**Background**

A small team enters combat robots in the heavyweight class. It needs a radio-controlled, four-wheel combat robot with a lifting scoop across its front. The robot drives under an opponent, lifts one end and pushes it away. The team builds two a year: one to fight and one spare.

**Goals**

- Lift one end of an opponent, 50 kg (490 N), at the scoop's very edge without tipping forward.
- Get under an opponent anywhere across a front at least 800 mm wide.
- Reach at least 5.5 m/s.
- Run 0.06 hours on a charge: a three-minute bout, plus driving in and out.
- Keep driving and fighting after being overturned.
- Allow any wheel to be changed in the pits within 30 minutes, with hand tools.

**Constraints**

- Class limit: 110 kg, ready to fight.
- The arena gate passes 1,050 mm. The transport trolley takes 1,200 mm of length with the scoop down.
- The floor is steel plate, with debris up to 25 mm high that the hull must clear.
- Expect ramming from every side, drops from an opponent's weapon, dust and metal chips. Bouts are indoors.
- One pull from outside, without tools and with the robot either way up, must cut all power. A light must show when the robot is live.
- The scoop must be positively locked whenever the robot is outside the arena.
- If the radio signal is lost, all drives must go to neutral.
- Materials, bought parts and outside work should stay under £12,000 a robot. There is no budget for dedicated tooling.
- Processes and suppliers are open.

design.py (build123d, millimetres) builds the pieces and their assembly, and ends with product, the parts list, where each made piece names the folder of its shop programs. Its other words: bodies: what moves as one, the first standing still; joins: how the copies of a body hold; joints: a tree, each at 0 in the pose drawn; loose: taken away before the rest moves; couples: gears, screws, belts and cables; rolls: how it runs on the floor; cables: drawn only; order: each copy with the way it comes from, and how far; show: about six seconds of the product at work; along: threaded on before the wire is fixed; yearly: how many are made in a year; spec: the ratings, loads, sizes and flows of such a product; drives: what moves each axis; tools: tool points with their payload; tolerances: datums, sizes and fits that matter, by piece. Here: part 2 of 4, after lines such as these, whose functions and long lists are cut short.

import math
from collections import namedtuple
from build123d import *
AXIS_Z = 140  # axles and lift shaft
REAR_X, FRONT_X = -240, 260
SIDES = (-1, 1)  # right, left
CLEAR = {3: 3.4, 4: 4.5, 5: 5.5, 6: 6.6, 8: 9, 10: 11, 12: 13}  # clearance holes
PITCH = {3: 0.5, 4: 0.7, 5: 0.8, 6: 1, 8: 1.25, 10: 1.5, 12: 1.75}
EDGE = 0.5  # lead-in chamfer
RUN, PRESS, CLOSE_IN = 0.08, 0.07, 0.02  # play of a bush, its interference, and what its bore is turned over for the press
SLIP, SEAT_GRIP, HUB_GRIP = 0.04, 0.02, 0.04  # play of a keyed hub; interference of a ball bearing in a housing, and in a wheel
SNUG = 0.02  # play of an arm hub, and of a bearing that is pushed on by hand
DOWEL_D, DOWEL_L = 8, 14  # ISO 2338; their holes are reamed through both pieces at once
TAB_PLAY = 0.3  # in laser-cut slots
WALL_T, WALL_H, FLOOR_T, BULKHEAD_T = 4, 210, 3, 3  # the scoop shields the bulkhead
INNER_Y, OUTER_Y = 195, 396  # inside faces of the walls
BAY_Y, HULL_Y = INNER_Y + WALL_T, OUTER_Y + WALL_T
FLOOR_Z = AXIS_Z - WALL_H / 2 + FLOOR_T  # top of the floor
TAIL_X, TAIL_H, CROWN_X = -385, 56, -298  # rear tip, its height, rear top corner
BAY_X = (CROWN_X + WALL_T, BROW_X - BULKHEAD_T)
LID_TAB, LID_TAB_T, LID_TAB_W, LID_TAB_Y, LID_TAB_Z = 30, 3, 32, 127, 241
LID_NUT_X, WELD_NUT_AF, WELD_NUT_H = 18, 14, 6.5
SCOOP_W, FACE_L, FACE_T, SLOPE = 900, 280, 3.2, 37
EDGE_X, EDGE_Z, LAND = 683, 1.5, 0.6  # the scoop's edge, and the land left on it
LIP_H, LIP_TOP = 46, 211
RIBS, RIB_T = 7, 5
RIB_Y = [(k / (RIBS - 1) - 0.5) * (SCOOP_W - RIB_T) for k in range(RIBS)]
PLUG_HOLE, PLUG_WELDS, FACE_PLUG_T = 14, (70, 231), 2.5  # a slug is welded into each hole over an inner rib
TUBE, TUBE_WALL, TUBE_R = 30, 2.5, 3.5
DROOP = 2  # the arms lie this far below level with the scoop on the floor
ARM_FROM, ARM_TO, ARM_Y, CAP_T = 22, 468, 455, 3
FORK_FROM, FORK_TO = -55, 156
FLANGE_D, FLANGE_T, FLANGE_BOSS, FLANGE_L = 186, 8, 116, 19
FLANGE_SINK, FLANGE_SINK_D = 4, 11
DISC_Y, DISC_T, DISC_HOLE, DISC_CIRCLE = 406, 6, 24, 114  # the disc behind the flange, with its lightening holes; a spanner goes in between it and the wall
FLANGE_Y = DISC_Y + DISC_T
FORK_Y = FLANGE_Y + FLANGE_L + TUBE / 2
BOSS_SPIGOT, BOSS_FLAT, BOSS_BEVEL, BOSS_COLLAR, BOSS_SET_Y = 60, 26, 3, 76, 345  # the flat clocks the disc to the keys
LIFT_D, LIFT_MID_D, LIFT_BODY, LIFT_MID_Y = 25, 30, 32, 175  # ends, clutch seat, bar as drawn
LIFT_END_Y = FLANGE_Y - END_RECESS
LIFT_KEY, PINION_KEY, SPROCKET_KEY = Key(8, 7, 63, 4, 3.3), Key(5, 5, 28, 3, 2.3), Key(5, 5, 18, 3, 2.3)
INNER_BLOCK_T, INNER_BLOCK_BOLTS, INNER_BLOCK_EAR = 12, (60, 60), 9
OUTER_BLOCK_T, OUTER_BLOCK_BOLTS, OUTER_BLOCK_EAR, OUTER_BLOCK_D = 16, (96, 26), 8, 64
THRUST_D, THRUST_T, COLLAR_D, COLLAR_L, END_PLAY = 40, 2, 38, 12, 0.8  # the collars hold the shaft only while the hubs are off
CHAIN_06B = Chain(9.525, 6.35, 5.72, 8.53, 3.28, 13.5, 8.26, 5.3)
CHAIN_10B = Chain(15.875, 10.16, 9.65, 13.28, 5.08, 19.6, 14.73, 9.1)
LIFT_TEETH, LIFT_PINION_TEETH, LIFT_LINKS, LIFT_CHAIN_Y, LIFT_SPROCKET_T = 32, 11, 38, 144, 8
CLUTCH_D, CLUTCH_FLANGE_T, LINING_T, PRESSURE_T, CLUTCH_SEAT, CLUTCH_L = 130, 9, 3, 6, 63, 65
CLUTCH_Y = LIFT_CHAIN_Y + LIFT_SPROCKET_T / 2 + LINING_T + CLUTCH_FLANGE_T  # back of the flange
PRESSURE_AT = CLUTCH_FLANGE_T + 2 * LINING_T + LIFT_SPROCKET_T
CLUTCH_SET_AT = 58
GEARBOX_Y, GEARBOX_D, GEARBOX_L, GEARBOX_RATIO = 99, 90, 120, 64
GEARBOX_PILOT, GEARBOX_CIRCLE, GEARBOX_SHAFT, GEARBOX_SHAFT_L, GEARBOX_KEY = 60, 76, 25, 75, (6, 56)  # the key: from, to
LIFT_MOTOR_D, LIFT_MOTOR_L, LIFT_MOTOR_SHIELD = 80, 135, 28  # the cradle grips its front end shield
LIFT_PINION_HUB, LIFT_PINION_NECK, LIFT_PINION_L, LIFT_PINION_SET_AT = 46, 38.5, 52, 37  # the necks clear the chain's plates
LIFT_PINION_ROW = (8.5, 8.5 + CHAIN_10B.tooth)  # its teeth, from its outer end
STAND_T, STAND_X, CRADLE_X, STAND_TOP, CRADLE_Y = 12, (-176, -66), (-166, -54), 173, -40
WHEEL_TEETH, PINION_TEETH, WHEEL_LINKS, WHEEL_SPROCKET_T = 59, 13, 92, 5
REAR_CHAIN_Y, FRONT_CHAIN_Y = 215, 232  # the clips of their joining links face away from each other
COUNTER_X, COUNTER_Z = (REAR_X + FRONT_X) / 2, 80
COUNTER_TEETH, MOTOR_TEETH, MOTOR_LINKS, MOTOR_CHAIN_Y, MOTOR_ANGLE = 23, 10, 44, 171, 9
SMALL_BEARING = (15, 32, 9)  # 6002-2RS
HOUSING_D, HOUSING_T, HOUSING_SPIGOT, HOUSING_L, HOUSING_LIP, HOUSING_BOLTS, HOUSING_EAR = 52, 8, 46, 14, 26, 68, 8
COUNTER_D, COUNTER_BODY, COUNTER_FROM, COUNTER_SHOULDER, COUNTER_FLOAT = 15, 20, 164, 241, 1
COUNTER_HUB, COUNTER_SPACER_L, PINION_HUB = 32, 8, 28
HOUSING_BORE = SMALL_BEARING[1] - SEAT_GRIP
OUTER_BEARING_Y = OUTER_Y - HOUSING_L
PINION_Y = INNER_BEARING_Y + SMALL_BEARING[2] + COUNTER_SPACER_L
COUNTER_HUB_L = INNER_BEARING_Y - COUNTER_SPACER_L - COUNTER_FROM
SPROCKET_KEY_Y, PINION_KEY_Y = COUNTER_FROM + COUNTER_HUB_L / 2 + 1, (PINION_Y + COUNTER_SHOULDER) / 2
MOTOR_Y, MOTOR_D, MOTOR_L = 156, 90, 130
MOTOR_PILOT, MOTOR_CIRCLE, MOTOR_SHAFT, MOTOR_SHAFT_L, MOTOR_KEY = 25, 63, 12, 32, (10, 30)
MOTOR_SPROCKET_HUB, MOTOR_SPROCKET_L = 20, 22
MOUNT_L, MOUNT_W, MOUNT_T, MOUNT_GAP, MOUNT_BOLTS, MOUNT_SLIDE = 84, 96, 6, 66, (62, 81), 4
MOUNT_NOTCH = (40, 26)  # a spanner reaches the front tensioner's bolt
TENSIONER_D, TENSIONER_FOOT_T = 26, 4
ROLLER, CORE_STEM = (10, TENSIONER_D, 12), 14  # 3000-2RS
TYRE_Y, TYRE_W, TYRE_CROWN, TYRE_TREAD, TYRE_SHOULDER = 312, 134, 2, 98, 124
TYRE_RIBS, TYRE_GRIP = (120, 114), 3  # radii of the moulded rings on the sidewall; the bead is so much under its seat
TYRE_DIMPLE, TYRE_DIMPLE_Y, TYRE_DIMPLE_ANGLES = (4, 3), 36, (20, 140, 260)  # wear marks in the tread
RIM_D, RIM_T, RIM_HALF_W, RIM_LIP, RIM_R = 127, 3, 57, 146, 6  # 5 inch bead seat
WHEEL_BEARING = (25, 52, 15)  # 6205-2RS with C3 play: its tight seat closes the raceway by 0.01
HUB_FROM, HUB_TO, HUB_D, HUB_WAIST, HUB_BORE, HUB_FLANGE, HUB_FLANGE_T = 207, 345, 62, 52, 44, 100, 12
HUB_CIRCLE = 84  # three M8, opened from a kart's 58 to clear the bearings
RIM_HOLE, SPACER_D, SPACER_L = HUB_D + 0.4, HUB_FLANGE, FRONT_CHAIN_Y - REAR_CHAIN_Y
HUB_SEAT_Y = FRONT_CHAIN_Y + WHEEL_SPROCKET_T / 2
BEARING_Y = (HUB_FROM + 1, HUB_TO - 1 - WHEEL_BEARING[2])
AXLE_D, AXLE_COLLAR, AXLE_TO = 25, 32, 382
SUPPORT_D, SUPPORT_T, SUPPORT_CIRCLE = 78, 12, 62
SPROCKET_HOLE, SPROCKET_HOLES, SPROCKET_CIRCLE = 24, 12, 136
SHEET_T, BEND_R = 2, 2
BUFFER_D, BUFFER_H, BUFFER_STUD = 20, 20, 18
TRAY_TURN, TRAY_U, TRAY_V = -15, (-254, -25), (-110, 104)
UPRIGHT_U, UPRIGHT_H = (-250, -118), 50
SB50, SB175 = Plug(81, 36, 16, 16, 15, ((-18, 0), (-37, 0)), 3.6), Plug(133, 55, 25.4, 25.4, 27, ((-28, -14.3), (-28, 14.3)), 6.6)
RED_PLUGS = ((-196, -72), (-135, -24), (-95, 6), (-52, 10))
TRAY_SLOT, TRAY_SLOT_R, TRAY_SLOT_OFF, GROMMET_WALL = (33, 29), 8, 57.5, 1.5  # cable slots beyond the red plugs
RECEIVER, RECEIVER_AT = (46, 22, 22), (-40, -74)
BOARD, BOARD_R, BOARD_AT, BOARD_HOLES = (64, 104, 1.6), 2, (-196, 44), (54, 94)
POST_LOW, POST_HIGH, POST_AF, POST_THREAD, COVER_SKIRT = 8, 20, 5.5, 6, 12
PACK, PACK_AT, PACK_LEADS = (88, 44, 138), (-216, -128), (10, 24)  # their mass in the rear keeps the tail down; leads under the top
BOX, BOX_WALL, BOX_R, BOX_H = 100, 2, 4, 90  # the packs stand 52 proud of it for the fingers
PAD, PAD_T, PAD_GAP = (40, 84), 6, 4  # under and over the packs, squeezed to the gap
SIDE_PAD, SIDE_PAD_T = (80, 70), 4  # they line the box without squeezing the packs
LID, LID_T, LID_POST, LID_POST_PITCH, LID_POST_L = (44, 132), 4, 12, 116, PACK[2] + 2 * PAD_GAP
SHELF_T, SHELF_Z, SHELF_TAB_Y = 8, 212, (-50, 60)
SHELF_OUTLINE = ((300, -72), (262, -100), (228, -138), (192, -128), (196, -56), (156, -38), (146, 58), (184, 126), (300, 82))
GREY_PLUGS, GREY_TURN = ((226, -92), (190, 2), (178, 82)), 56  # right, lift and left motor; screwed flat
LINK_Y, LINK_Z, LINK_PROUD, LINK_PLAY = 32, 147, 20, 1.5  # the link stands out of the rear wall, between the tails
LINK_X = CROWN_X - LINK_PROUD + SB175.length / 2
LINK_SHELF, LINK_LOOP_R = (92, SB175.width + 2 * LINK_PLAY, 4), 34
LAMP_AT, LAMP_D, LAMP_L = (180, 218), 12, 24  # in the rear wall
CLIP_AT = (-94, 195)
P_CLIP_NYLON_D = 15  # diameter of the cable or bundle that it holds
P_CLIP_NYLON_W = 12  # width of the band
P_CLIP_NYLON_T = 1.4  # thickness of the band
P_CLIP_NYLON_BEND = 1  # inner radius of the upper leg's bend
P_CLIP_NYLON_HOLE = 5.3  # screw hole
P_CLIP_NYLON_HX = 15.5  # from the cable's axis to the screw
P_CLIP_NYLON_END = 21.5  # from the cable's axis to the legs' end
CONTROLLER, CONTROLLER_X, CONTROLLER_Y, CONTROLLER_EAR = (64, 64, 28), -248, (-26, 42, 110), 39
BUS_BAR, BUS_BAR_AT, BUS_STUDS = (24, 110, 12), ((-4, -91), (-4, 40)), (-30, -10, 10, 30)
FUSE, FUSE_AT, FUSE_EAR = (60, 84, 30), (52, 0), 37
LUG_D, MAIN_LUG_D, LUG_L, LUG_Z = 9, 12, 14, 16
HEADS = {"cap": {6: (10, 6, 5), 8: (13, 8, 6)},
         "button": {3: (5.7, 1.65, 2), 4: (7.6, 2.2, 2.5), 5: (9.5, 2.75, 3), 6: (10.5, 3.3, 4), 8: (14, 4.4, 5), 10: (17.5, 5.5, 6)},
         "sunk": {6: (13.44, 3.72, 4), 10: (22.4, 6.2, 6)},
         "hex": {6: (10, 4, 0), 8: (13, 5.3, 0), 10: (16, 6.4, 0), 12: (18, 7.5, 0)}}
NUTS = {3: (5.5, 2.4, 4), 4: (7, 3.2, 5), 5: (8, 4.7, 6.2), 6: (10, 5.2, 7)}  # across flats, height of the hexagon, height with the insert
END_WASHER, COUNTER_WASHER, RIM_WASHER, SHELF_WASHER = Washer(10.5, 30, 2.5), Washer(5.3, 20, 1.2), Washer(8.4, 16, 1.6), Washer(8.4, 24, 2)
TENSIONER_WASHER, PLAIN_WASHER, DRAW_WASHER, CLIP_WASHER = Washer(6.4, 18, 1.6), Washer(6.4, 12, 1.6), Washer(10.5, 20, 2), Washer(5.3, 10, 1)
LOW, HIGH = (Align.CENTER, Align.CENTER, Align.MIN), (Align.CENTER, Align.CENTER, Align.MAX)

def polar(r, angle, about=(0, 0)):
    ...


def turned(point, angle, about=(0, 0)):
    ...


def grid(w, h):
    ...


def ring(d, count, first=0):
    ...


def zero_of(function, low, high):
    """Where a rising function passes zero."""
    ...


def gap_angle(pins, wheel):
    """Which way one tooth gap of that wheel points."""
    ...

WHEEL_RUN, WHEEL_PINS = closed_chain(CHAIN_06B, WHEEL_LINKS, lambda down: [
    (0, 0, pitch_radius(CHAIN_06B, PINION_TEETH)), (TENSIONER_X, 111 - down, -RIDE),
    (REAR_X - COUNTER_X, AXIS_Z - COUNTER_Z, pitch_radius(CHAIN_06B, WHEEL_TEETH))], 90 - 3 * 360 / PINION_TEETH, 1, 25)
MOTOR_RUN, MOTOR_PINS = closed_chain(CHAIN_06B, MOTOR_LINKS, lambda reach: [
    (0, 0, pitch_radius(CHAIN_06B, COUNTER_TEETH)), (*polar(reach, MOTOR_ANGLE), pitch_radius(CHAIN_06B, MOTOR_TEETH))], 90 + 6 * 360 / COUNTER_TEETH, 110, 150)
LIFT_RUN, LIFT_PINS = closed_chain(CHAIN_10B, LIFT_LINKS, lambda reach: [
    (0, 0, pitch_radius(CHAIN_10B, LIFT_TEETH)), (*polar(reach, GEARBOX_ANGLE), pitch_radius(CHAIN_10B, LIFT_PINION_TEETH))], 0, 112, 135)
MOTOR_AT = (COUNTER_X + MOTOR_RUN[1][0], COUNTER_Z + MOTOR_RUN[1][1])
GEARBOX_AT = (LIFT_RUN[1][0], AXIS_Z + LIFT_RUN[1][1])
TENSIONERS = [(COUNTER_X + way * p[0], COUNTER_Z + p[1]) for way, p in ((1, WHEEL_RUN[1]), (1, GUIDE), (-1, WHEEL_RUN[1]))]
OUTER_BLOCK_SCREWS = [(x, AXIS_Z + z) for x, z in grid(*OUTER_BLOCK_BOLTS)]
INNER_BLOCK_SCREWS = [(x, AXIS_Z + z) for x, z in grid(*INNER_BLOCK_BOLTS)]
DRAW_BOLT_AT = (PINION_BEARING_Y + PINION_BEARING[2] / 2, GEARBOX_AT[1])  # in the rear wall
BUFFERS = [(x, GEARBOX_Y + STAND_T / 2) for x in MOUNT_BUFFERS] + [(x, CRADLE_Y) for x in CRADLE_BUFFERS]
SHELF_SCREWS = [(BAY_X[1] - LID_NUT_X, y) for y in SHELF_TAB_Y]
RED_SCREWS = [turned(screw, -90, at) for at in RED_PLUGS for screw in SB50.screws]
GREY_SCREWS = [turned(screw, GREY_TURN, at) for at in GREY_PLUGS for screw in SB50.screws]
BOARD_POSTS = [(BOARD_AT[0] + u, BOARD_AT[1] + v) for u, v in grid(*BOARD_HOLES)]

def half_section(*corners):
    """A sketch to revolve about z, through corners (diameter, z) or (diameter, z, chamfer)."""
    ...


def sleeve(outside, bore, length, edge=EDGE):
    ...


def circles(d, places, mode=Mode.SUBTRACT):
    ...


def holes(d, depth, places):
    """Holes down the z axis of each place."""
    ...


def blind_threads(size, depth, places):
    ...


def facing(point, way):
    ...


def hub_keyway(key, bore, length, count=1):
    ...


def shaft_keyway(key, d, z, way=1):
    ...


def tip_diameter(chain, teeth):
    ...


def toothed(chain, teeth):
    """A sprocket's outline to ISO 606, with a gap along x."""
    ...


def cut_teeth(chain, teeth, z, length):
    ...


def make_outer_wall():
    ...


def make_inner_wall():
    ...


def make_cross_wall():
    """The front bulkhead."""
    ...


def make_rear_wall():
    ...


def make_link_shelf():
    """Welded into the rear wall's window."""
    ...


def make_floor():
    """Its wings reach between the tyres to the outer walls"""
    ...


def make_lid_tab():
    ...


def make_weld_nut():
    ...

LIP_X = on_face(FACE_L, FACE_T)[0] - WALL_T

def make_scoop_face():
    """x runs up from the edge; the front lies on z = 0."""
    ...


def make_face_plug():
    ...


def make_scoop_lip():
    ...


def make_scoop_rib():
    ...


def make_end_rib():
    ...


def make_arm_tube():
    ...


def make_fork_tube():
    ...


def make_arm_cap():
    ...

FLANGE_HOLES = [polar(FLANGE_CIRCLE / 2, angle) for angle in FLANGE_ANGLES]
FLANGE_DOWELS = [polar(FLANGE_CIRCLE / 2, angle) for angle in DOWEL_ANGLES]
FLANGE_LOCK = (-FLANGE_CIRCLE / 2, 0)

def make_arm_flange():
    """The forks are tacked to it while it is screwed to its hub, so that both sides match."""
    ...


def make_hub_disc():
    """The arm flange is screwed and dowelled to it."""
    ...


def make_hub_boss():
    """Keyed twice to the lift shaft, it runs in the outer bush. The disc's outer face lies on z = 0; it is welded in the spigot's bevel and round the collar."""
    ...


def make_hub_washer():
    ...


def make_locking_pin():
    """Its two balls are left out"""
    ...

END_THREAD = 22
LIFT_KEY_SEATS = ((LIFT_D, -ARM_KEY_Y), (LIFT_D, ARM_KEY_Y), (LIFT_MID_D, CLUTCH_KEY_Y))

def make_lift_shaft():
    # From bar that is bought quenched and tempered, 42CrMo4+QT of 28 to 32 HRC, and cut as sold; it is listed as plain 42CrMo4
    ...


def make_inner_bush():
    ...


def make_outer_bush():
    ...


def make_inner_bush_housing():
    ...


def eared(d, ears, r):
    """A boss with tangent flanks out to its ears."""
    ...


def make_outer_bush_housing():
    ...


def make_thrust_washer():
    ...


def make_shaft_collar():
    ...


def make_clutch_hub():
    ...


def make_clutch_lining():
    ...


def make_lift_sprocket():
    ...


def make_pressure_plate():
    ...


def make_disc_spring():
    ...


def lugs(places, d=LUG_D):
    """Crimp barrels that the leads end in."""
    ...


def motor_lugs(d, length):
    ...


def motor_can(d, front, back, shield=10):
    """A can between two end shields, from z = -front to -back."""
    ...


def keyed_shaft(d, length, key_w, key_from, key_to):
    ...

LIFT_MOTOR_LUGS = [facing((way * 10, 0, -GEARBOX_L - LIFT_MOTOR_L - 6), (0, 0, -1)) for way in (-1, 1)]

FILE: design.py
def make_lift_gearmotor():
    with BuildPart() as unit:
        revolve(half_section((0, 4), (GEARBOX_PILOT, 4, EDGE), (GEARBOX_PILOT, 0), (GEARBOX_D, 0, 1), (GEARBOX_D, -GEARBOX_L, 2), (0, -GEARBOX_L)), Axis.Z)
        motor_can(LIFT_MOTOR_D, GEARBOX_L, GEARBOX_L + LIFT_MOTOR_L, LIFT_MOTOR_SHIELD)
        lugs(LIFT_MOTOR_LUGS)
        holes(GEARBOX_SHAFT + 0.1, 24.1, [(0, 0, 4)])
        holes(8, 16, ring(GEARBOX_CIRCLE, 4, 45))
    return unit.part


def make_gearmotor_shaft():
    """A screw and washer on its end keep the pinion bearing in the brace."""
    with BuildPart() as shaft:
        add(keyed_shaft(GEARBOX_SHAFT, GEARBOX_SHAFT_L, LIFT_KEY.w, *GEARBOX_KEY))
        holes(10, END_THREAD, [(0, 0, GEARBOX_SHAFT_L)])  # centre hole DIN 332 DS M10
    return shaft.part


LIFT_PINION_NECK_TO = LIFT_PINION_ROW[1] + 7


def make_lift_pinion():
    """Its outer end lies on z = 0."""
    tip, bore, (low, high) = tip_diameter(CHAIN_10B, LIFT_PINION_TEETH), GEARBOX_SHAFT + SLIP / 2, LIFT_PINION_ROW
    with BuildPart() as pinion:
        revolve(half_section((bore, 0, EDGE), (LIFT_PINION_NECK, 0, EDGE), (LIFT_PINION_NECK, low), (tip, low, 1.5), (tip, high), (LIFT_PINION_NECK, high),
                             (LIFT_PINION_NECK, LIFT_PINION_NECK_TO), (LIFT_PINION_HUB, LIFT_PINION_NECK_TO), (LIFT_PINION_HUB, LIFT_PINION_L, EDGE),
                             (bore, LIFT_PINION_L, EDGE)), Axis.Z)
        cut_teeth(CHAIN_10B, LIFT_PINION_TEETH, low, CHAIN_10B.tooth)
        hub_keyway(LIFT_KEY, GEARBOX_SHAFT, LIFT_PINION_L)
        holes(6, LIFT_PINION_HUB / 2, [facing((-LIFT_PINION_HUB / 2, 0, LIFT_PINION_SET_AT), (-1, 0, 0))])  # M6
    return pinion.part


def roller_chain(chain, pins):
    """It is threaded round its sprockets and closed with a joining link, which is drawn like the other links"""
    ends = [(-chain.pitch / 2, 0), (chain.pitch / 2, 0)]
    plate = (chain.link - chain.inside) / 2
    with BuildPart() as inner:
        with BuildSketch(Plane.XY.offset(-chain.link / 2), Plane.XY.offset(chain.inside / 2)):
            SlotCenterToCenter(chain.pitch, chain.height)
        extrude(amount=plate)
        with Locations(*ends):
            Cylinder(chain.roller / 2, chain.inside)
    with BuildPart() as outer:
        with BuildSketch(Plane.XY.offset(chain.link / 2)):
            SlotCenterToCenter(chain.pitch, 0.9 * chain.height)
        extrude(amount=0.8 * plate)
        with Locations(*[(x, y, chain.link / 2) for x, y in ends]):
            Cylinder(chain.pin / 2, (chain.width - chain.link) / 2, align=LOW)
    links = [Location(((p[0] + q[0]) / 2, (p[1] + q[1]) / 2), math.degrees(math.atan2(q[1] - p[1], q[0] - p[0]))) for p, q in zip(pins, pins[1:] + pins[:1])]
    with BuildPart() as loop:
        add([link * inner.part for link in links[::2]] + [link * Rot(flip, 0, 0) * outer.part for link in links[1::2] for flip in (0, 180)], clean=False)
    return loop.part


def make_lift_chain():
    return roller_chain(CHAIN_10B, LIFT_PINS)


def make_wheel_chain():
    return roller_chain(CHAIN_06B, WHEEL_PINS)


def make_motor_chain():
    return roller_chain(CHAIN_06B, MOTOR_PINS)


# Drive motors and countershafts

DRIVE_MOTOR_LUGS = motor_lugs(MOTOR_D, MOTOR_L)
MOUNT_H, MOUNT_THREAD, COUNTER_THREAD = INNER_Y - MOTOR_Y, 14, 13


def make_drive_motor():
    with BuildPart() as motor:
        motor_can(MOTOR_D, 0, MOTOR_L)
        Cylinder(MOTOR_PILOT / 2, 3, align=LOW)
        lugs(DRIVE_MOTOR_LUGS)
        holes(MOTOR_SHAFT + 0.1, 23.1, [(0, 0, 3)])
        holes(6, 12, ring(MOTOR_CIRCLE, 4, 45))
    return motor.part


def make_motor_shaft():
    return keyed_shaft(MOTOR_SHAFT, MOTOR_SHAFT_L, 4, *MOTOR_KEY)


def make_motor_sprocket():
    """Bought with a finished bore; its teeth are centred on z = 0."""
    with BuildPart() as sprocket:
        with BuildSketch(Plane.XY.offset(-CHAIN_06B.tooth / 2)):
            add(toothed(CHAIN_06B, MOTOR_TEETH))
        extrude(amount=CHAIN_06B.tooth)
        Cylinder(MOTOR_SPROCKET_HUB / 2, MOTOR_SPROCKET_L - CHAIN_06B.tooth / 2, align=LOW)
        Hole(MOTOR_SHAFT / 2)
        Box(MOTOR_SHAFT / 2 + 1.8, 4, 2 * MOTOR_SPROCKET_L, align=(Align.MIN, Align.CENTER, Align.CENTER), mode=Mode.SUBTRACT)
        holes(4, MOTOR_SPROCKET_HUB / 2, [facing((-MOTOR_SPROCKET_HUB / 2, 0, MOTOR_SPROCKET_L / 2), (-1, 0, 0))])
    return sprocket.part


def make_motor_mount():
    """A channel: the motor on its web, the chain between its rails."""
    with BuildPart() as mount:
        with BuildSketch():
            RectangleRounded(MOUNT_L, MOUNT_W, 6)
            circles(MOTOR_PILOT + 0.1, [(0, 0)])
        extrude(amount=MOUNT_H)
        with Locations((0, 0, MOUNT_T)):
            Box(MOUNT_L, MOUNT_GAP, MOUNT_H, align=LOW, mode=Mode.SUBTRACT)
        with Locations((0, 0, MOUNT_H)):
            Box(MOUNT_NOTCH[0], MOUNT_W, MOUNT_NOTCH[1], align=HIGH, mode=Mode.SUBTRACT)
        with Locations(*[(x, y, MOUNT_T) for x, y in ring(MOTOR_CIRCLE, 4, 45)]):
            CounterSinkHole(CLEAR[6] / 2, HEADS["sunk"][6][0] / 2, counter_sink_angle=90)
        blind_threads(6, MOUNT_THREAD, [(x, y, MOUNT_H) for x, y in grid(*MOUNT_BOLTS)])
    return mount.part


def make_countershaft():
    """Drawn at its distance from the centre plane. The end screw clamps the inner bearing; the outer journal floats in its bearing."""
    start, shoulder, end = COUNTER_FROM + 0.5, OUTER_BEARING_Y - COUNTER_FLOAT, OUTER_BEARING_Y + SMALL_BEARING[2]
    journal = COUNTER_D - SLIP / 4
    with BuildPart() as shaft:
        revolve(half_section((0, start), (COUNTER_D, start, EDGE), (COUNTER_D, COUNTER_SHOULDER), (COUNTER_BODY, COUNTER_SHOULDER, EDGE),
                             (COUNTER_BODY, shoulder, EDGE), (journal, shoulder), (journal, end, EDGE), (0, end)), Axis.Z)
        shaft_keyway(PINION_KEY, COUNTER_D, PINION_KEY_Y)
        for way in (-1, 1):
            shaft_keyway(SPROCKET_KEY, COUNTER_D, SPROCKET_KEY_Y, way)
        blind_threads(5, COUNTER_THREAD, [facing((0, 0, start), (0, 0, -1))])
    return shaft.part


PINION_ROWS = [y - PINION_Y + way * CHAIN_06B.tooth / 2 for y in (REAR_CHAIN_Y, FRONT_CHAIN_Y) for way in (-1, 1)]  # the faces of both rows of teeth
COUNTER_ROW = [MOTOR_CHAIN_Y - COUNTER_FROM + way * CHAIN_06B.tooth / 2 for way in (-1, 1)]


def make_twin_pinion():
    tip, bore, length = tip_diameter(CHAIN_06B, PINION_TEETH), COUNTER_D + SLIP / 2, COUNTER_SHOULDER - PINION_Y
    rear_from, rear_to, front_from, front_to = PINION_ROWS
    with BuildPart() as pinion:
        revolve(half_section((bore, 0, EDGE), (PINION_HUB, 0, EDGE), (PINION_HUB, rear_from), (tip, rear_from, 1), (tip, rear_to), (PINION_HUB, rear_to),
                             (PINION_HUB, front_from), (tip, front_from), (tip, front_to, 1), (PINION_HUB, front_to), (PINION_HUB, length, EDGE), (bore, length, EDGE)), Axis.Z)
        cut_teeth(CHAIN_06B, PINION_TEETH, 0, length)
        hub_keyway(PINION_KEY, COUNTER_D, length)
    return pinion.part


def make_countershaft_sprocket():
    tip, bore = tip_diameter(CHAIN_06B, COUNTER_TEETH), COUNTER_D + SLIP / 2
    low, high = COUNTER_ROW
    with BuildPart() as sprocket:
        revolve(half_section((bore, 0, EDGE), (COUNTER_HUB, 0, EDGE), (COUNTER_HUB, low), (tip, low, 1), (tip, high, 1), (COUNTER_HUB, high),
                             (COUNTER_HUB, COUNTER_HUB_L, EDGE), (bore, COUNTER_HUB_L, EDGE)), Axis.Z)
        cut_teeth(CHAIN_06B, COUNTER_TEETH, 0, COUNTER_HUB_L)
        hub_keyway(SPROCKET_KEY, COUNTER_D, COUNTER_HUB_L, 2)
    return sprocket.part


def make_countershaft_spacer():
    return sleeve(COUNTER_BODY, COUNTER_D + 0.1, COUNTER_SPACER_L, 0.3)


def make_bearing_housing():
    """On the inner wall its spigot goes through the plate; on the outer wall it stands on its back."""
    ears, seat = [(way * HOUSING_BOLTS / 2, 0) for way in (-1, 1)], HOUSING_L - SMALL_BEARING[2]
    with BuildPart() as housing:
        with BuildSketch():
            add(eared(HOUSING_D, ears, HOUSING_EAR))
            circles(6, ears)  # M6
        extrude(amount=HOUSING_T)
        Cylinder(HOUSING_SPIGOT / 2, HOUSING_L, align=LOW)
        revolve(half_section((0, 0), (HOUSING_LIP, 0), (HOUSING_LIP, seat), (HOUSING_BORE, seat), (HOUSING_BORE, HOUSING_L - EDGE),
                             (HOUSING_BORE + 2 * EDGE, HOUSING_L), (0, HOUSING_L)), Axis.Z, mode=Mode.SUBTRACT)
    return housing.part


CORE_SHOULDERS = [y - ROLLER[2] / 2 - BAY_Y for y in (REAR_CHAIN_Y, FRONT_CHAIN_Y)]
CORE_SPINDLE, CORE_THREAD = ROLLER[2] - 0.5, 12


def tensioner_core(shoulder):
    """A bolt from the centre bay clamps it to the wall. The chain runs on the ball bearing that a screw and washer clamp on its spindle."""
    length, spindle = shoulder + CORE_SPINDLE, ROLLER[0] - SNUG
    with BuildPart() as core:
        revolve(half_section((0, 0), (TENSIONER_D, 0, EDGE), (TENSIONER_D, TENSIONER_FOOT_T, EDGE), (CORE_STEM, TENSIONER_FOOT_T), (CORE_STEM, shoulder),
                             (spindle, shoulder), (spindle, length, EDGE), (0, length)), Axis.Z)
        blind_threads(6, CORE_THREAD, [facing((0, 0, 0), (0, 0, -1)), facing((0, 0, length), (0, 0, 1))])
    return core.part


def make_rear_tensioner_core():
    return tensioner_core(CORE_SHOULDERS[0])


def make_front_tensioner_core():
    return tensioner_core(CORE_SHOULDERS[1])


# Wheels; the axle, its support and the hub are drawn at their distance from the centre plane

AXLE_THREADS = (24, 22)
HUB_RIM_Y = TYRE_Y - RIM_T
HUB_WAIST_Y = (HUB_SEAT_Y + HUB_FLANGE_T, HUB_RIM_Y - HUB_FLANGE_T)
SUPPORT_FROM = BEARING_Y[1] + WHEEL_BEARING[2]


def make_axle():
    with BuildPart() as axle:
        revolve(half_section((0, BAY_Y), (AXLE_COLLAR, BAY_Y, EDGE), (AXLE_COLLAR, BEARING_Y[0], EDGE), (AXLE_D, BEARING_Y[0]), (AXLE_D, AXLE_TO, 1), (0, AXLE_TO)), Axis.Z)
        blind_threads(12, AXLE_THREADS[0], [facing((0, 0, BAY_Y), (0, 0, -1))])
        blind_threads(10, AXLE_THREADS[1], [(0, 0, AXLE_TO)])
    return axle.part


def make_axle_support():
    """The end screw draws its sleeve against the bearings."""
    head, bore, back = HEADS["sunk"][10][0], AXLE_D + 0.05, OUTER_Y - SUPPORT_T
    with BuildPart() as support:
        revolve(half_section((bore, SUPPORT_FROM, EDGE), (AXLE_COLLAR + 1, SUPPORT_FROM, EDGE), (AXLE_COLLAR + 1, back), (SUPPORT_D, back, EDGE), (SUPPORT_D, OUTER_Y, EDGE),
                             (head + 0.6, OUTER_Y), (CLEAR[10], OUTER_Y - 0.3 - (head - CLEAR[10]) / 2), (CLEAR[10], AXLE_TO + 1), (bore, AXLE_TO + 1)), Axis.Z)
        holes(8, SUPPORT_T, [(x, y, OUTER_Y) for x, y in ring(SUPPORT_CIRCLE, 2)])  # M8
    return support.part


def make_bearing_spacer():
    return sleeve(AXLE_COLLAR, AXLE_D + 1, BEARING_Y[1] - BEARING_Y[0] - WHEEL_BEARING[2])


def make_wheel_hub():
    seat, first, second = WHEEL_BEARING[1] - HUB_GRIP, BEARING_Y[0] + WHEEL_BEARING[2], BEARING_Y[1]
    waist = HUB_WAIST_Y
    with BuildPart() as hub:
        revolve(half_section((seat, HUB_FROM, EDGE), (HUB_D, HUB_FROM, 1), (HUB_D, HUB_SEAT_Y), (HUB_FLANGE, HUB_SEAT_Y, EDGE), (HUB_FLANGE, waist[0]), (HUB_WAIST, waist[0]),
                             (HUB_WAIST, waist[1]), (HUB_FLANGE, waist[1]), (HUB_FLANGE, HUB_RIM_Y, EDGE), (HUB_D, HUB_RIM_Y), (HUB_D, HUB_TO, 1), (seat, HUB_TO, EDGE),
                             (seat, second), (HUB_BORE, second), (HUB_BORE, first), (seat, first)), Axis.Z)
        holes(8, HUB_FLANGE_T, [(x, y, z) for x, y in ring(HUB_CIRCLE, 3) for z in (waist[0], HUB_RIM_Y)])  # M8
    return hub.part


def make_rim_half():
    """Spun from sheet; two stand back to back in the tyre."""
    inside, flare = RIM_D / 2 - RIM_T, RIM_HALF_W + RIM_T
    with BuildPart() as rim:
        with BuildSketch(Plane.XZ):
            Polygon((RIM_HOLE / 2, 0), (RIM_D / 2, 0), (RIM_D / 2, RIM_HALF_W), (RIM_LIP / 2, RIM_HALF_W), (RIM_LIP / 2, flare), (inside, flare), (inside, RIM_T),
                    (RIM_HOLE / 2, RIM_T), align=None)
            for corner, r in (((RIM_D / 2, 0), RIM_R + RIM_T), ((inside, RIM_T), RIM_R), ((RIM_D / 2, RIM_HALF_W), RIM_R), ((inside, flare), RIM_R + RIM_T)):
                fillet(vertices().sort_by_distance((*corner, 0))[0], r)
        revolve(axis=Axis.Z)
        holes(CLEAR[8], RIM_T, [(x, y, RIM_T) for x, y in ring(HUB_CIRCLE, 3)])
    return rim.part


def make_tyre():
    bead, tread = (RIM_D - TYRE_GRIP) / 2, AXIS_Z - TYRE_CROWN
    with BuildPart() as tyre:
        with BuildSketch(Plane.XZ):
            with BuildLine():
                Line((bead, 0), (bead, RIM_HALF_W - RIM_R))
                RadiusArc((bead, RIM_HALF_W - RIM_R), (bead + RIM_R, RIM_HALF_W), RIM_R)
                Line((bead + RIM_R, RIM_HALF_W), (RIM_LIP / 2 + 1, RIM_HALF_W))
                crown = TangentArc((AXIS_Z, 0), (tread, TYRE_TREAD / 2), tangent=(0, 1))
                shoulder = TangentArc(crown @ 1, (TYRE_SHOULDER, TYRE_W / 2 - 3), tangent=crown % 1)
                wall = ThreePointArc(shoulder @ 1, (TYRE_SHOULDER - 18, TYRE_W / 2), (RIM_LIP / 2 + 1, RIM_HALF_W))
                mirror(about=Plane.XZ)
            make_face()
            on_wall = [wall @ zero_of(lambda t: r - (wall @ t).X, 0, 1) for r in TYRE_RIBS]
            circles(2, [(p.X, side * (p.Y - 0.3)) for p in on_wall for side in SIDES], Mode.ADD)
        revolve(axis=Axis.Z)
        holes(TYRE_DIMPLE[0], TYRE_DIMPLE[1] + 1, [facing((*polar(AXIS_Z, angle), side * TYRE_DIMPLE_Y), (*polar(1, angle), 0)) for angle in TYRE_DIMPLE_ANGLES for side in SIDES])
    return tyre.part


def make_wheel_sprocket():
    with BuildPart() as sprocket:
        with BuildSketch():
            add(toothed(CHAIN_06B, WHEEL_TEETH))
            circles(HUB_D + TAB_PLAY, [(0, 0)])
            circles(CLEAR[8], ring(HUB_CIRCLE, 3))
            circles(SPROCKET_HOLE, ring(SPROCKET_CIRCLE, SPROCKET_HOLES, 180 / SPROCKET_HOLES))
        extrude(amount=WHEEL_SPROCKET_T)
    return sprocket.part


def make_sprocket_spacer():
    """Sets a rear sprocket in the inner chain row."""
    with BuildPart() as spacer:
        add(sleeve(SPACER_D, HUB_D + 0.2, SPACER_L))
        holes(CLEAR[8], SPACER_L, [(x, y, SPACER_L) for x, y in ring(HUB_CIRCLE, 3)])
    return spacer.part


# Tray, battery box and what they carry

def bent_angle(plane, length, leg_a, leg_b):
    """A fold along the plane's z axis, its outer corner at the origin and its legs along x and y."""
    with BuildSketch(plane) as section:
        Polygon((0, 0), (leg_a, 0), (leg_a, SHEET_T), (SHEET_T, SHEET_T), (SHEET_T, leg_b), (0, leg_b), align=None)
        fillet(vertices().sort_by_distance((0, 0, 0))[0], BEND_R + SHEET_T)
        fillet(vertices().sort_by_distance((SHEET_T, SHEET_T, 0))[0], BEND_R)
    extrude(section.sketch, length / 2, both=True)


FOLD = BEND_R + SHEET_T  # a fold's reach from its outer corner
TRAY_SLOTS = [(u, v + TRAY_SLOT_OFF) for u, v in RED_PLUGS]


def tray_flat():
    with BuildSketch() as flat:
        with Locations((TRAY_U[0], TRAY_V[0])):
            Rectangle(TRAY_U[1] - TRAY_U[0], TRAY_V[1] - FOLD - TRAY_V[0], align=Align.MIN)
        fillet(flat.vertices(), 2)
        with Locations(*TRAY_SLOTS):
            RectangleRounded(*TRAY_SLOT, TRAY_SLOT_R, mode=Mode.SUBTRACT)
        circles(CLEAR[6], [turned(p, -TRAY_TURN) for p in BUFFERS])
        circles(CLEAR[3], RED_SCREWS + BOARD_POSTS)
    return flat.sketch


def make_tray():
    with BuildPart() as tray:
        extrude(tray_flat(), SHEET_T)
        bent_angle(Plane((sum(UPRIGHT_U) / 2, TRAY_V[1], 0), x_dir=(0, -1, 0), z_dir=(-1, 0, 0)), UPRIGHT_U[1] - UPRIGHT_U[0], FOLD + 1, UPRIGHT_H)
    return tray.part


def make_grommet():
    with BuildPart() as grommet:
        for z, height, grow in ((-GROMMET_WALL, GROMMET_WALL, 2), (0, SHEET_T, 0), (SHEET_T, GROMMET_WALL, 2)):
            with BuildSketch(Plane.XY.offset(z)):
                RectangleRounded(TRAY_SLOT[0] + 2 * grow, TRAY_SLOT[1] + 2 * grow, TRAY_SLOT_R + grow)
                RectangleRounded(TRAY_SLOT[0] - 2 * GROMMET_WALL, TRAY_SLOT[1] - 2 * GROMMET_WALL, TRAY_SLOT_R - GROMMET_WALL, mode=Mode.SUBTRACT)
            extrude(amount=height)
    return grommet.part


def make_mixer_board():
    with BuildPart() as board:
        with BuildSketch():
            RectangleRounded(*BOARD[:2], BOARD_R)
            circles(3.2, grid(*BOARD_HOLES))
        extrude(amount=BOARD[2])
    return board.part


COVER = (BOARD[0] + 4, BOARD[1] + 10)


def make_board_cover():
    """Its top lies on z = 0, with the skirts upward."""
    with BuildPart() as cover:
        for way in (-1, 1):
            bent_angle(Plane((0, way * COVER[1] / 2, 0), x_dir=(0, -way, 0), z_dir=(-way, 0, 0)), COVER[0], COVER[1] / 2, COVER_SKIRT)
        holes(CLEAR[3], SHEET_T, [(x, y, SHEET_T) for x, y in grid(*BOARD_HOLES)])
    return cover.part


def make_battery_box():
    """A length of box section, welded to the floor."""
    with BuildPart() as box:
        with BuildSketch():
            RectangleRounded(BOX, BOX, BOX_R)
            RectangleRounded(BOX - 2 * BOX_WALL, BOX - 2 * BOX_WALL, BOX_R - BOX_WALL, mode=Mode.SUBTRACT)
        extrude(amount=BOX_H)
    return box.part


def make_battery_lid():
    """Screwed to its two posts, it presses the packs down."""
    with BuildPart() as lid:
        with BuildSketch():
            SlotOverall(LID[1], LID[0], rotation=90)
            circles(CLEAR[6], [(0, side * LID_POST_PITCH / 2) for side in SIDES])
        extrude(amount=LID_T)
    return lid.part


LID_POST_THREAD = 15


def make_lid_post():
    with BuildPart() as post:
        revolve(half_section((0, 0), (LID_POST, 0, EDGE), (LID_POST, LID_POST_L, EDGE), (0, LID_POST_L)), Axis.Z)
        blind_threads(6, LID_POST_THREAD, [facing((0, 0, 0), (0, 0, -1)), facing((0, 0, LID_POST_L), (0, 0, 1))])
    return post.part


def foam_pad(size, thickness):
    """Closed-cell neoprene, self-adhesive."""
    with BuildPart() as pad:
        with BuildSketch():
            RectangleRounded(*size, 3)
        extrude(amount=thickness)
    return pad.part


def make_battery_pad():
    return foam_pad(PAD, PAD_T)


def make_side_pad():
    return foam_pad(SIDE_PAD, SIDE_PAD_T)


PACK_LUGS = [[facing((PACK[0] / 2 + 1, way * SB50.poles / 2, PACK[2] - down), (1, 0, 0)) for way in (1, -1)] for down in PACK_LEADS]


def make_battery_pack():
    with BuildPart() as pack:
        Box(*PACK, align=LOW)
        fillet(pack.edges(), 4)
        lugs([lug for half in PACK_LUGS for lug in half])  # sleeves where the leads leave the case
    return pack.part


def make_plug_shelf():
    """It carries the grey plugs."""
    with BuildPart() as shelf:
        with BuildSketch() as outline:
            Polygon(*SHELF_OUTLINE[::-1], align=None)
            fillet(outline.vertices(), 6)
            circles(CLEAR[3], GREY_SCREWS)
            circles(CLEAR[8], SHELF_SCREWS)
        extrude(amount=SHELF_T)
    return shelf.part


def plug_halves(size, ways):
    """Housings of a two-pole connector, along x."""
    grip = 0.32 * size.length
    with BuildPart() as plug:
        for way in ways:
            with BuildSketch(Plane.YZ.offset(way * size.nose / 2)):
                with Locations((0, size.height / 2)):
                    RectangleRounded(size.width, size.height, 1.5)
            extrude(amount=way * (size.length - size.nose) / 2)
            with Locations((0, 0, size.height / 2 - way * (size.height / 4 - 0.5))):  # each nose lies on the other
                Box(size.nose, size.width - 2, size.height / 2 - 1)
            with Locations((way * (size.length - grip) / 2, 0, size.height)):  # grip between the two barrels
                Box(grip, 7, 2, mode=Mode.SUBTRACT)
        holes(size.hole, size.height, [(x, y, size.height) for x, y in size.screws])
    return plug.part


def make_power_plug():
    return plug_halves(SB50, (-1, 1))


def make_link_socket():
    return plug_halves(SB175, (-1,))


def make_link_plug():
    return plug_halves(SB175, (1,))


def make_p_clip_nylon_band():
    r, b = P_CLIP_NYLON_D / 2 + P_CLIP_NYLON_T / 2, P_CLIP_NYLON_BEND + P_CLIP_NYLON_T / 2  # to the middle of the band: the loop, the upper leg's bend
    zl, zu = r + P_CLIP_NYLON_T / 2, 1.5 * P_CLIP_NYLON_T + 0.2
    fall = math.asin((zl - zu - b) / (r + b))
    xb = (r + b) * math.cos(fall)
    deg = math.degrees(fall)
    with BuildPart() as band:
        with BuildLine(Plane.XZ) as path:
            Line((P_CLIP_NYLON_END, P_CLIP_NYLON_T / 2), (0, P_CLIP_NYLON_T / 2))
            CenterArc((0, zl), r, -90, -270 - deg)
            CenterArc((xb, zu + b), b, 180 - deg, 90 + deg)
            Line((xb, zu), (P_CLIP_NYLON_END, zu))
        with BuildSketch(Plane(origin=(P_CLIP_NYLON_END, 0, P_CLIP_NYLON_T / 2), x_dir=(0, 1, 0), z_dir=(-1, 0, 0))):
            Rectangle(P_CLIP_NYLON_W, P_CLIP_NYLON_T)
        sweep(path=path.line)
        with Locations((P_CLIP_NYLON_HX, 0)):
            Cylinder(P_CLIP_NYLON_HOLE / 2, 10, mode=Mode.SUBTRACT)
        fillet(band.edges().filter_by(Axis.Z).group_by(Axis.X)[-1], 0.4 * P_CLIP_NYLON_W)  # the legs' rounded ends
    return band.part


def make_receiver():
    with BuildPart() as receiver:
        Box(*RECEIVER, align=LOW)
        fillet(receiver.edges().group_by(Axis.Z)[-1] + receiver.edges().filter_by(Axis.Z), 1.5)
    return receiver.part

SUPPLY_LUGS = [facing((CONTROLLER[0] / 2 + 6, way * 21, 9), (1, 0, 0)) for way in (-1, 1)]
OUTPUT_LUGS = [facing((CONTROLLER[0] / 2 - 7, way * 12, CONTROLLER[2] + 8), (0, 0, 1)) for way in (-1, 1)]
SIGNAL_PLUG = facing((CONTROLLER[0] / 2 - 7, 26, CONTROLLER[2] + 6), (0, 0, 1))


def make_controller():
    with BuildPart() as controller:
        Box(*CONTROLLER, align=LOW)
        Box(2 * CONTROLLER_EAR + 10, 24, 4, align=LOW)
        with Locations((-9, 0, CONTROLLER[2])):  # fan
            Box(40, 40, 10, align=LOW)
            Cylinder(18.5, 10, align=LOW, mode=Mode.SUBTRACT)
            Cylinder(9, 9, align=LOW)
            with Locations((0, 0, 8)), PolarLocations(0, 3):
                Box(38, 2, 2, align=LOW)
        lugs(SUPPLY_LUGS + OUTPUT_LUGS)
        with Locations(SIGNAL_PLUG):
            Box(8, 4, 7, align=HIGH)
        holes(CLEAR[4], 4, [(way * CONTROLLER_EAR, 0, 4) for way in (-1, 1)])
    return controller.part


BUS_OUT = [facing((-LUG_L - 2, y, LUG_Z), (-1, 0, 0)) for y in BUS_STUDS]
BUS_TAP = facing((-LUG_L - 2, 20, 2.5), (-1, 0, 0))  # for the lamp
BUS_IN = [[facing((0, y, BUS_BAR[2] + 12 + LUG_L), (0, 0, 1)) for y in studs] for studs in (BUS_STUDS[2:3], BUS_STUDS[1:3])]  # plus, minus


def make_bus_bar(inlets):
    with BuildPart() as bar:
        Box(*BUS_BAR[:2], 4, align=LOW)
        Box(BUS_BAR[0], BUS_BAR[1] - 26, BUS_BAR[2], align=LOW)
        with BuildSketch(Plane.XY.offset(BUS_BAR[2])):
            with Locations(*[(0, y) for y in BUS_STUDS]):
                RegularPolygon(6.5, 6, major_radius=False)
        extrude(amount=12)
        lugs(BUS_OUT)
        lugs([BUS_TAP], 4)
        lugs(inlets, MAIN_LUG_D)
        holes(CLEAR[4], 4, [(0, way * (BUS_BAR[1] / 2 - 6), 4) for way in (-1, 1)])
    return bar.part


FUSE_IN = [facing((way * FUSE[0] / 4, FUSE[1] / 2 + 6, LUG_Z), (0, 1, 0)) for way in (-1, 1)]
FUSE_OUT = facing((0, -FUSE[1] / 2 - 6, LUG_Z), (0, -1, 0))


def make_fuse_holder():
    with BuildPart() as holder:
        Box(*FUSE, align=LOW)
        fillet(holder.edges().group_by(Axis.Z)[-1], 4)
        Box(2 * FUSE_EAR + 10, 14, 4, align=LOW)
        lugs(FUSE_IN)
        lugs([FUSE_OUT], MAIN_LUG_D)
        holes(CLEAR[4], 4, [(way * FUSE_EAR, 0, 4) for way in (-1, 1)])
    return holder.part


def make_power_lamp():
    with BuildPart() as lamp:
        Cylinder(LAMP_D / 2 + 1, 7, align=LOW)
        fillet(lamp.edges().group_by(Axis.Z)[-1], 4)
        Cylinder(LAMP_D / 2, LAMP_L, align=HIGH)
    return lamp.part


# Standard parts

def make_lamp_nut():
    with BuildPart() as nut:
        with BuildSketch():
            RegularPolygon(7.5, 6, major_radius=False)
            circles(LAMP_D, [(0, 0)])
        extrude(amount=2.5)
    return nut.part


def make_rubber_mount():
    with BuildPart() as mount:
        Cylinder(BUFFER_D / 2, BUFFER_H, align=LOW)
        Cylinder(3, BUFFER_STUD, align=HIGH)
        holes(6, 7, [(0, 0, BUFFER_H)])
    return mount.part


def make_standoff(length):
    undercut = 1.5 * PITCH[3]
    with BuildPart() as post:
        Cylinder(0.59 * POST_AF, length, align=LOW)
        chamfer(post.edges().filter_by(GeomType.CIRCLE), 0.08 * POST_AF)
        with BuildSketch():
            RegularPolygon(POST_AF / 2, 6, major_radius=False, rotation=30)
        extrude(amount=length, mode=Mode.INTERSECT)
        holes(3, POST_THREAD, [(0, 0, length)])
        Cylinder(1.5 - 0.65 * PITCH[3], undercut, align=HIGH)
        with Locations((0, 0, -undercut)):
            Cylinder(1.5, POST_THREAD - undercut, align=HIGH)
        chamfer(post.edges().group_by(Axis.Z)[0], 0.6 * PITCH[3])
    return post.part


def make_screw(kind, d, length):
    across, high, key = HEADS[kind][d]
    top = 0 if kind == "sunk" else high
    head = {"cap": [(d, 0), (across, 0), (across, high, d / 10)], "button": [(d, 0), (across, 0), (across, 0.2 * high), (0.8 * across, 0.65 * high), (0.45 * across, high)],
            "sunk": [(d, -high), (across, 0)], "hex": [(d, 0), (0.95 * across, 0), (0.95 * across, high)]}[kind]
    with BuildPart() as screw:
        revolve(half_section((0, -length), (d, -length, min(0.6, 0.12 * d)), *head, (0, top)), Axis.Z)
        with BuildSketch(Plane.XY.offset(top)):
            RegularPolygon((key or across) / 2, 6, major_radius=False)
        extrude(amount=-0.55 * high if key else -high, mode=Mode.SUBTRACT if key else Mode.ADD)
    return screw.part


def make_set_screw(d, length):
    with BuildPart() as screw:
        revolve(half_section((0, -length), (d, -length, 0.6), (d, 0), (0, 0)), Axis.Z)
        with BuildSketch():
            RegularPolygon(d / 4, 6, major_radius=False)
        extrude(amount=-0.4 * length, mode=Mode.SUBTRACT)
    return screw.part


def make_lock_nut(d):
    across, hexagon, high = NUTS[d]
    with BuildPart() as nut:
        with BuildSketch():
            RegularPolygon(across / 2, 6, major_radius=False)
        extrude(amount=hexagon)
        Cylinder(0.46 * across, high, align=LOW)
        Hole(d / 2)
    return nut.part


def make_washer(bore, outside, thickness):
    with BuildPart() as washer:
        Cylinder(outside / 2, thickness, align=LOW)
        Hole(bore / 2)
    return washer.part


def make_key(key):
    with BuildPart() as part:
        with BuildSketch():
            SlotOverall(key.length, key.w)
        extrude(amount=key.h)
    return part.part


def make_dowel():
    with BuildPart() as dowel:
        revolve(half_section((0, 0), (DOWEL_D, 0, DOWEL_D / 10), (DOWEL_D, DOWEL_L, DOWEL_D / 10), (0, DOWEL_L)), Axis.Z)
    return dowel.part


def make_inner_ring(size):
    """A ball bearing is two rings here, without its balls and seals"""
    bore, outside, width = size
    return sleeve(bore + 0.32 * (outside - bore), bore, width, 0.3)


def make_outer_ring(size):
    bore, outside, width = size
    return sleeve(outside, bore + 0.32 * (outside - bore) + 0.5, width, 0.3)


# Places

def across(side, at, y, turn=0, way=1):
    """At (x, z) = at and y out on that side, its z axis outward (way -1: inward), its x axis turned up from forward."""
    x, z = polar(1, turn)
    return Location(Plane((at[0], side * y, at[1]), x_dir=(x, 0, z), z_dir=(0, side * way, 0)))


def upright(y, thickness=0, at=(0, 0)):
    """A flat piece that is drawn as it stands, centred on y."""
    return Location((at[0], y + thickness / 2, at[1]), (90, 0, 0))


FLIP = Rot(180, 0, 0)
LIFT_AXIS, COUNTER_AXIS = (0, AXIS_Z), (COUNTER_X, COUNTER_Z)
ARMS = Location((0, 0, AXIS_Z), (0, DROOP, 0))
TRAY = Location((0, 0, STAND_TOP + BUFFER_H), (0, 0, TRAY_TURN))
BOARD_Z = SHEET_T + POST_LOW
RED_PLACES = [TRAY * Location((u, v, SHEET_T), (0, 0, -90)) for u, v in RED_PLUGS]
GREY_PLACES = [Location((x, y, SHELF_Z + SHELF_T), (0, 0, GREY_TURN)) for x, y in GREY_PLUGS]
LINK_PLACE = Location((LINK_X, LINK_Y, LINK_Z), (0, 0, 180))
LAMP_PLACE = facing((CROWN_X, *LAMP_AT), (-1, 0, 0))
CLIP_PLACE = across(-1, CLIP_AT, INNER_Y, 180, -1)
LID_Z = FLOOR_Z + LID_POST_L
CONTROLLER_PLACES = [Pos(CONTROLLER_X, y, FLOOR_Z) for y in CONTROLLER_Y]
BUS_PLACES = [Pos(x, y, FLOOR_Z) for x, y in BUS_BAR_AT]
PACK_PLACES = [Pos(PACK_AT[0], PACK_AT[1] + side * PACK[1] / 2, FLOOR_Z + PAD_GAP) for side in SIDES]
MOTOR_PLACES = [across(side, MOTOR_AT, MOTOR_Y, MOTOR_ANGLE + (side > 0) * 180) for side in SIDES]
GEARBOX_PLACE = across(1, GEARBOX_AT, GEARBOX_Y)

if __name__ == "__main__":
    wheel_turn = gap_angle(WHEEL_PINS, WHEEL_RUN[2])
    wheels = [across(side, (x, AXIS_Z), 0, turn) for x, turn in ((REAR_X, wheel_turn), (FRONT_X, 180 - wheel_turn)) for side in SIDES]
    axles = [across(side, (x, AXIS_Z), 0, turn) for x, turn in ((REAR_X, 90), (FRONT_X, 0)) for side in SIDES]
    sprocket_y = [y - WHEEL_SPROCKET_T / 2 for y in (REAR_CHAIN_Y, FRONT_CHAIN_Y) for side in SIDES]
    counters = [across(side, COUNTER_AXIS, 0, 90) for side in SIDES]
    housings = [place for side in SIDES for place in (across(side, COUNTER_AXIS, INNER_Y - HOUSING_T), across(side, COUNTER_AXIS, OUTER_Y, way=-1))]
    rotors = [across(side, MOTOR_AT, 0, gap_angle(MOTOR_PINS, MOTOR_RUN[1])) for side in SIDES]
    gearbox_output = across(1, GEARBOX_AT, 0, gap_angle(LIFT_PINS, LIFT_RUN[1]))
    pinion = gearbox_output * Pos(0, 0, LIFT_CHAIN_Y + sum(LIFT_PINION_ROW) / 2) * FLIP
    lift = across(1, LIFT_AXIS, 0, -DROOP)
    ends = [across(side, LIFT_AXIS, 0, -DROOP) for side in SIDES]
    clutch = across(1, LIFT_AXIS, CLUTCH_Y, -DROOP, -1)
    collars = [across(side, LIFT_AXIS, BAY_Y + THRUST_T + END_PLAY, 90) for side in SIDES]
    inner_blocks = [across(side, LIFT_AXIS, INNER_Y - INNER_BLOCK_T) for side in SIDES]
    outer_blocks = [across(side, LIFT_AXIS, OUTER_Y - OUTER_BLOCK_T) for side in SIDES]
    tab = lambda x, y, z, way: Location(Plane((x, y, z), x_dir=(way, 0, 0), z_dir=(0, way, 0)))
    tabs = [tab(x, side * LID_TAB_Y, LID_TAB_Z, way) for x, way in zip(BAY_X, (1, -1)) for side in SIDES] + [tab(BAY_X[1], y, SHELF_Z, -1) for y in SHELF_TAB_Y]
    on_side = lambda r, z: Location(Plane((r, 0, z), x_dir=(0, 0, 1), z_dir=(math.copysign(1, r), 0, 0)))  # on a shaft's x side, pointing out
    face_up = polar(1, 180 - SLOPE)
    cores = [across(side, at, BAY_Y) for side in SIDES for at in TENSIONERS]
    rollers = [place * Pos(0, 0, CORE_SHOULDERS[k % 3 == 2]) for k, place in enumerate(cores)]
    scoop = Location(Plane((EDGE_X, 0, EDGE_Z), x_dir=(face_up[0], 0, face_up[1]), z_dir=(-face_up[1], 0, face_up[0])))
    draw_bolt = facing((CROWN_X, *DRAW_BOLT_AT), (-1, 0, 0))

    outer_wall, inner_wall, lid_tab, weld_nut = make_outer_wall(), make_inner_wall(), make_lid_tab(), make_weld_nut()
    scoop_rib, end_rib, arm_tube, fork_tube, arm_cap = make_scoop_rib(), make_end_rib(), make_arm_tube(), make_fork_tube(), make_arm_cap()
    arm_flange, hub_disc, hub_boss, hub_washer, face_plug = make_arm_flange(), make_hub_disc(), make_hub_boss(), make_hub_washer(), make_face_plug()
    lift_key, pinion_key, sprocket_key, dowel = make_key(LIFT_KEY), make_key(PINION_KEY), make_key(SPROCKET_KEY), make_dowel()
    inner_bush, outer_bush, inner_housing, outer_housing = make_inner_bush(), make_outer_bush(), make_inner_bush_housing(), make_outer_bush_housing()
    thrust_washer, collar, lining = make_thrust_washer(), make_shaft_collar(), make_clutch_lining()
    rear_core, front_core, lid_post, side_pad = make_rear_tensioner_core(), make_front_tensioner_core(), make_lid_post(), make_side_pad()
    drive_motor, motor_shaft, motor_sprocket, motor_mount = make_drive_motor(), make_motor_shaft(), make_motor_sprocket(), make_motor_mount()
    countershaft, twin_pinion, counter_sprocket, counter_spacer = make_countershaft(), make_twin_pinion(), make_countershaft_sprocket(), make_countershaft_spacer()
    bearing_housing, wheel_chain, motor_chain = make_bearing_housing(), make_wheel_chain(), make_motor_chain()
    small_inner, small_outer, wheel_inner, wheel_outer, roller_inner, roller_outer = [
        make(size) for size in (SMALL_BEARING, WHEEL_BEARING, ROLLER) for make in (make_inner_ring, make_outer_ring)]
    axle, axle_support, bearing_spacer, wheel_hub = make_axle(), make_axle_support(), make_bearing_spacer(), make_wheel_hub()
    rim_half, tyre, wheel_sprocket, sprocket_spacer = make_rim_half(), make_tyre(), make_wheel_sprocket(), make_sprocket_spacer()
    controller, pack, pad, plug, rubber_mount = make_controller(), make_battery_pack(), make_battery_pad(), make_power_plug(), make_rubber_mount()
    low_post, high_post, grommet = make_standoff(POST_LOW), make_standoff(POST_HIGH), make_grommet()
    end_washer, counter_washer, rim_washer, tensioner_washer, plain_washer, shelf_washer = [
        make_washer(*size) for size in (END_WASHER, COUNTER_WASHER, RIM_WASHER, TENSIONER_WASHER, PLAIN_WASHER, SHELF_WASHER)]
    nut_m3, nut_m4, nut_m5, nut_m6 = [make_lock_nut(d) for d in NUTS]
    set_m4, set_m6, set_m8 = make_set_screw(4, 4), make_set_screw(6, 6), make_set_screw(8, 8)
    cap = {size: make_screw("cap", *size) for size in ((6, 35), (8, 16), (8, 20), (8, 25))}
    button = {size: make_screw("button", *size) for size in (
        (3, 6), (3, 25), (3, 30), (4, 14), (5, 12), (5, 16), (6, 8), (6, 10), (6, 16), (6, 40), (8, 16), (8, 20), (8, 35), (10, 20))}
    sunk = {size: make_screw("sunk", *size) for size in ((6, 16), (10, 30))}
    bolt = {size: make_screw("hex", *size) for size in ((6, 12), (6, 16), (8, 16), (8, 20), (10, 140), (12, 25))}

    assembly = Compound(children=[
        Pos(0, 0, FLOOR_Z - FLOOR_T) * make_floor(),  # Floor-1
        Location(Plane.YZ.offset(CROWN_X)) * make_rear_wall(),  # Rear wall-1
        Location(Plane.YZ.offset(BAY_X[1])) * make_cross_wall(),  # Cross wall-1
        *[upright(side * (INNER_Y + WALL_T / 2), WALL_T) * inner_wall for side in SIDES],  # Inner wall
        *[upright(side * (OUTER_Y + WALL_T / 2), WALL_T) * outer_wall for side in SIDES],  # Outer wall
        *[place * lid_tab for place in tabs],  # Lid tab
        *[place * facing((LID_NUT_X, LID_TAB_T, 0), (0, 1, 0)) * weld_nut for place in tabs],  # Weld nut
        Pos(CROWN_X, LINK_Y, LINK_Z - LINK_SHELF[2]) * make_link_shelf(),  # Link shelf-1
        Pos(*PACK_AT, FLOOR_Z) * make_battery_box(),  # Battery box-1

        scoop * make_scoop_face(),  # Scoop face-1
        *[scoop * Pos(x, y, FACE_T - FACE_PLUG_T) * face_plug for y in RIB_Y[1:-1] for x in PLUG_WELDS],  # Face plug
        Location(Plane.YZ.offset(LIP_X)) * Pos(0, LIP_TOP) * make_scoop_lip(),  # Scoop lip-1
        *[upright(y, RIB_T) * scoop_rib for y in RIB_Y[1:-1]],  # Scoop rib
        *[upright(y, RIB_T) * end_rib for y in (RIB_Y[0], RIB_Y[-1])],  # End rib
        *[ARMS * Pos(ARM_FROM, side * ARM_Y, 0) * arm_tube for side in SIDES],  # Arm tube
        *[ARMS * Location((ARM_TO, side * ARM_Y, 0), (0, 90, 0)) * arm_cap for side in SIDES],  # Arm cap
        *[ARMS * Pos(FORK_FROM, side * FORK_Y, z) * fork_tube for side in SIDES for z in (TUBE, -TUBE)],  # Fork tube
        *[end * Pos(0, 0, FLANGE_Y) * arm_flange for end in ends],  # Arm flange
        *[end * Pos(0, 0, FLANGE_Y) * FLIP * hub_disc for end in ends],  # Hub disc
        *[end * Pos(0, 0, FLANGE_Y) * FLIP * hub_boss for end in ends],  # Hub boss
        *[end * on_side(LIFT_D / 2 - LIFT_KEY.shaft + LIFT_KEY.h + 8, BOSS_SET_Y) * set_m8 for end in ends],  # Hub screw, thread lock
        *[end * Pos(0, 0, HULL_Y) * hub_washer for end in ends],  # Hub washer
        *[end * Pos(x, y, FLANGE_Y + FLANGE_T - FLANGE_SINK) * button[6, 10] for end in ends for x, y in FLANGE_HOLES],  # Flange screw, thread lock
        *[end * Pos(x, y, DISC_Y) * dowel for end in ends for x, y in FLANGE_DOWELS],  # Dowel
        ends[1] * Pos(*FLANGE_LOCK, FLANGE_Y + FLANGE_T) * make_locking_pin(),  # Locking pin-1
        *[end * Pos(0, 0, LIFT_END_Y) * end_washer for end in ends],  # End washer
        *[end * Pos(0, 0, LIFT_END_Y + END_WASHER.t) * button[10, 20] for end in ends],  # End screw, thread lock

        lift * make_lift_shaft(),  # Lift shaft-1
        *[lift * on_side(way * (d / 2 - LIFT_KEY.shaft), y) * lift_key for d, y in LIFT_KEY_SEATS for way in (-1, 1)],  # Lift key
        *[place * inner_housing for place in inner_blocks],  # Inner bush housing
        *[place * inner_bush for place in inner_blocks],  # Inner bush
        *[across(side, at, BAY_Y) * bolt[8, 16] for side in SIDES for at in INNER_BLOCK_SCREWS],  # Inner housing bolt, thread lock
        *[place * outer_housing for place in outer_blocks],  # Outer bush housing
        *[place * outer_bush for place in outer_blocks],  # Outer bush
        *[across(side, at, HULL_Y) * bolt[6, 16] for side in SIDES for at in OUTER_BLOCK_SCREWS],  # Outer housing bolt, thread lock
        *[across(side, LIFT_AXIS, BAY_Y) * thrust_washer for side in SIDES],  # Thrust washer
        *[place * collar for place in collars],  # Shaft collar
        *[place * on_side((LIFT_D - RUN) / 2 + 6, COLLAR_L / 2) * set_m6 for place in collars],  # Collar screw, thread lock
        clutch * make_clutch_hub(),  # Clutch hub-1
        clutch * facing((0, (LIFT_MID_D - SLIP) / 2 + 10, CLUTCH_SET_AT), (0, 1, 0)) * make_set_screw(8, 10),  # Clutch screw, thread lock-1
        *[clutch * Pos(0, 0, z) * lining for z in (CLUTCH_FLANGE_T, PRESSURE_AT - LINING_T)],  # Clutch lining
        upright(LIFT_CHAIN_Y, LIFT_SPROCKET_T, LIFT_AXIS) * make_lift_sprocket(),  # Lift sprocket-1
        clutch * Pos(0, 0, PRESSURE_AT) * make_pressure_plate(),  # Pressure plate-1
        clutch * Pos(0, 0, PRESSURE_AT + PRESSURE_T) * make_disc_spring(),  # Disc spring-1
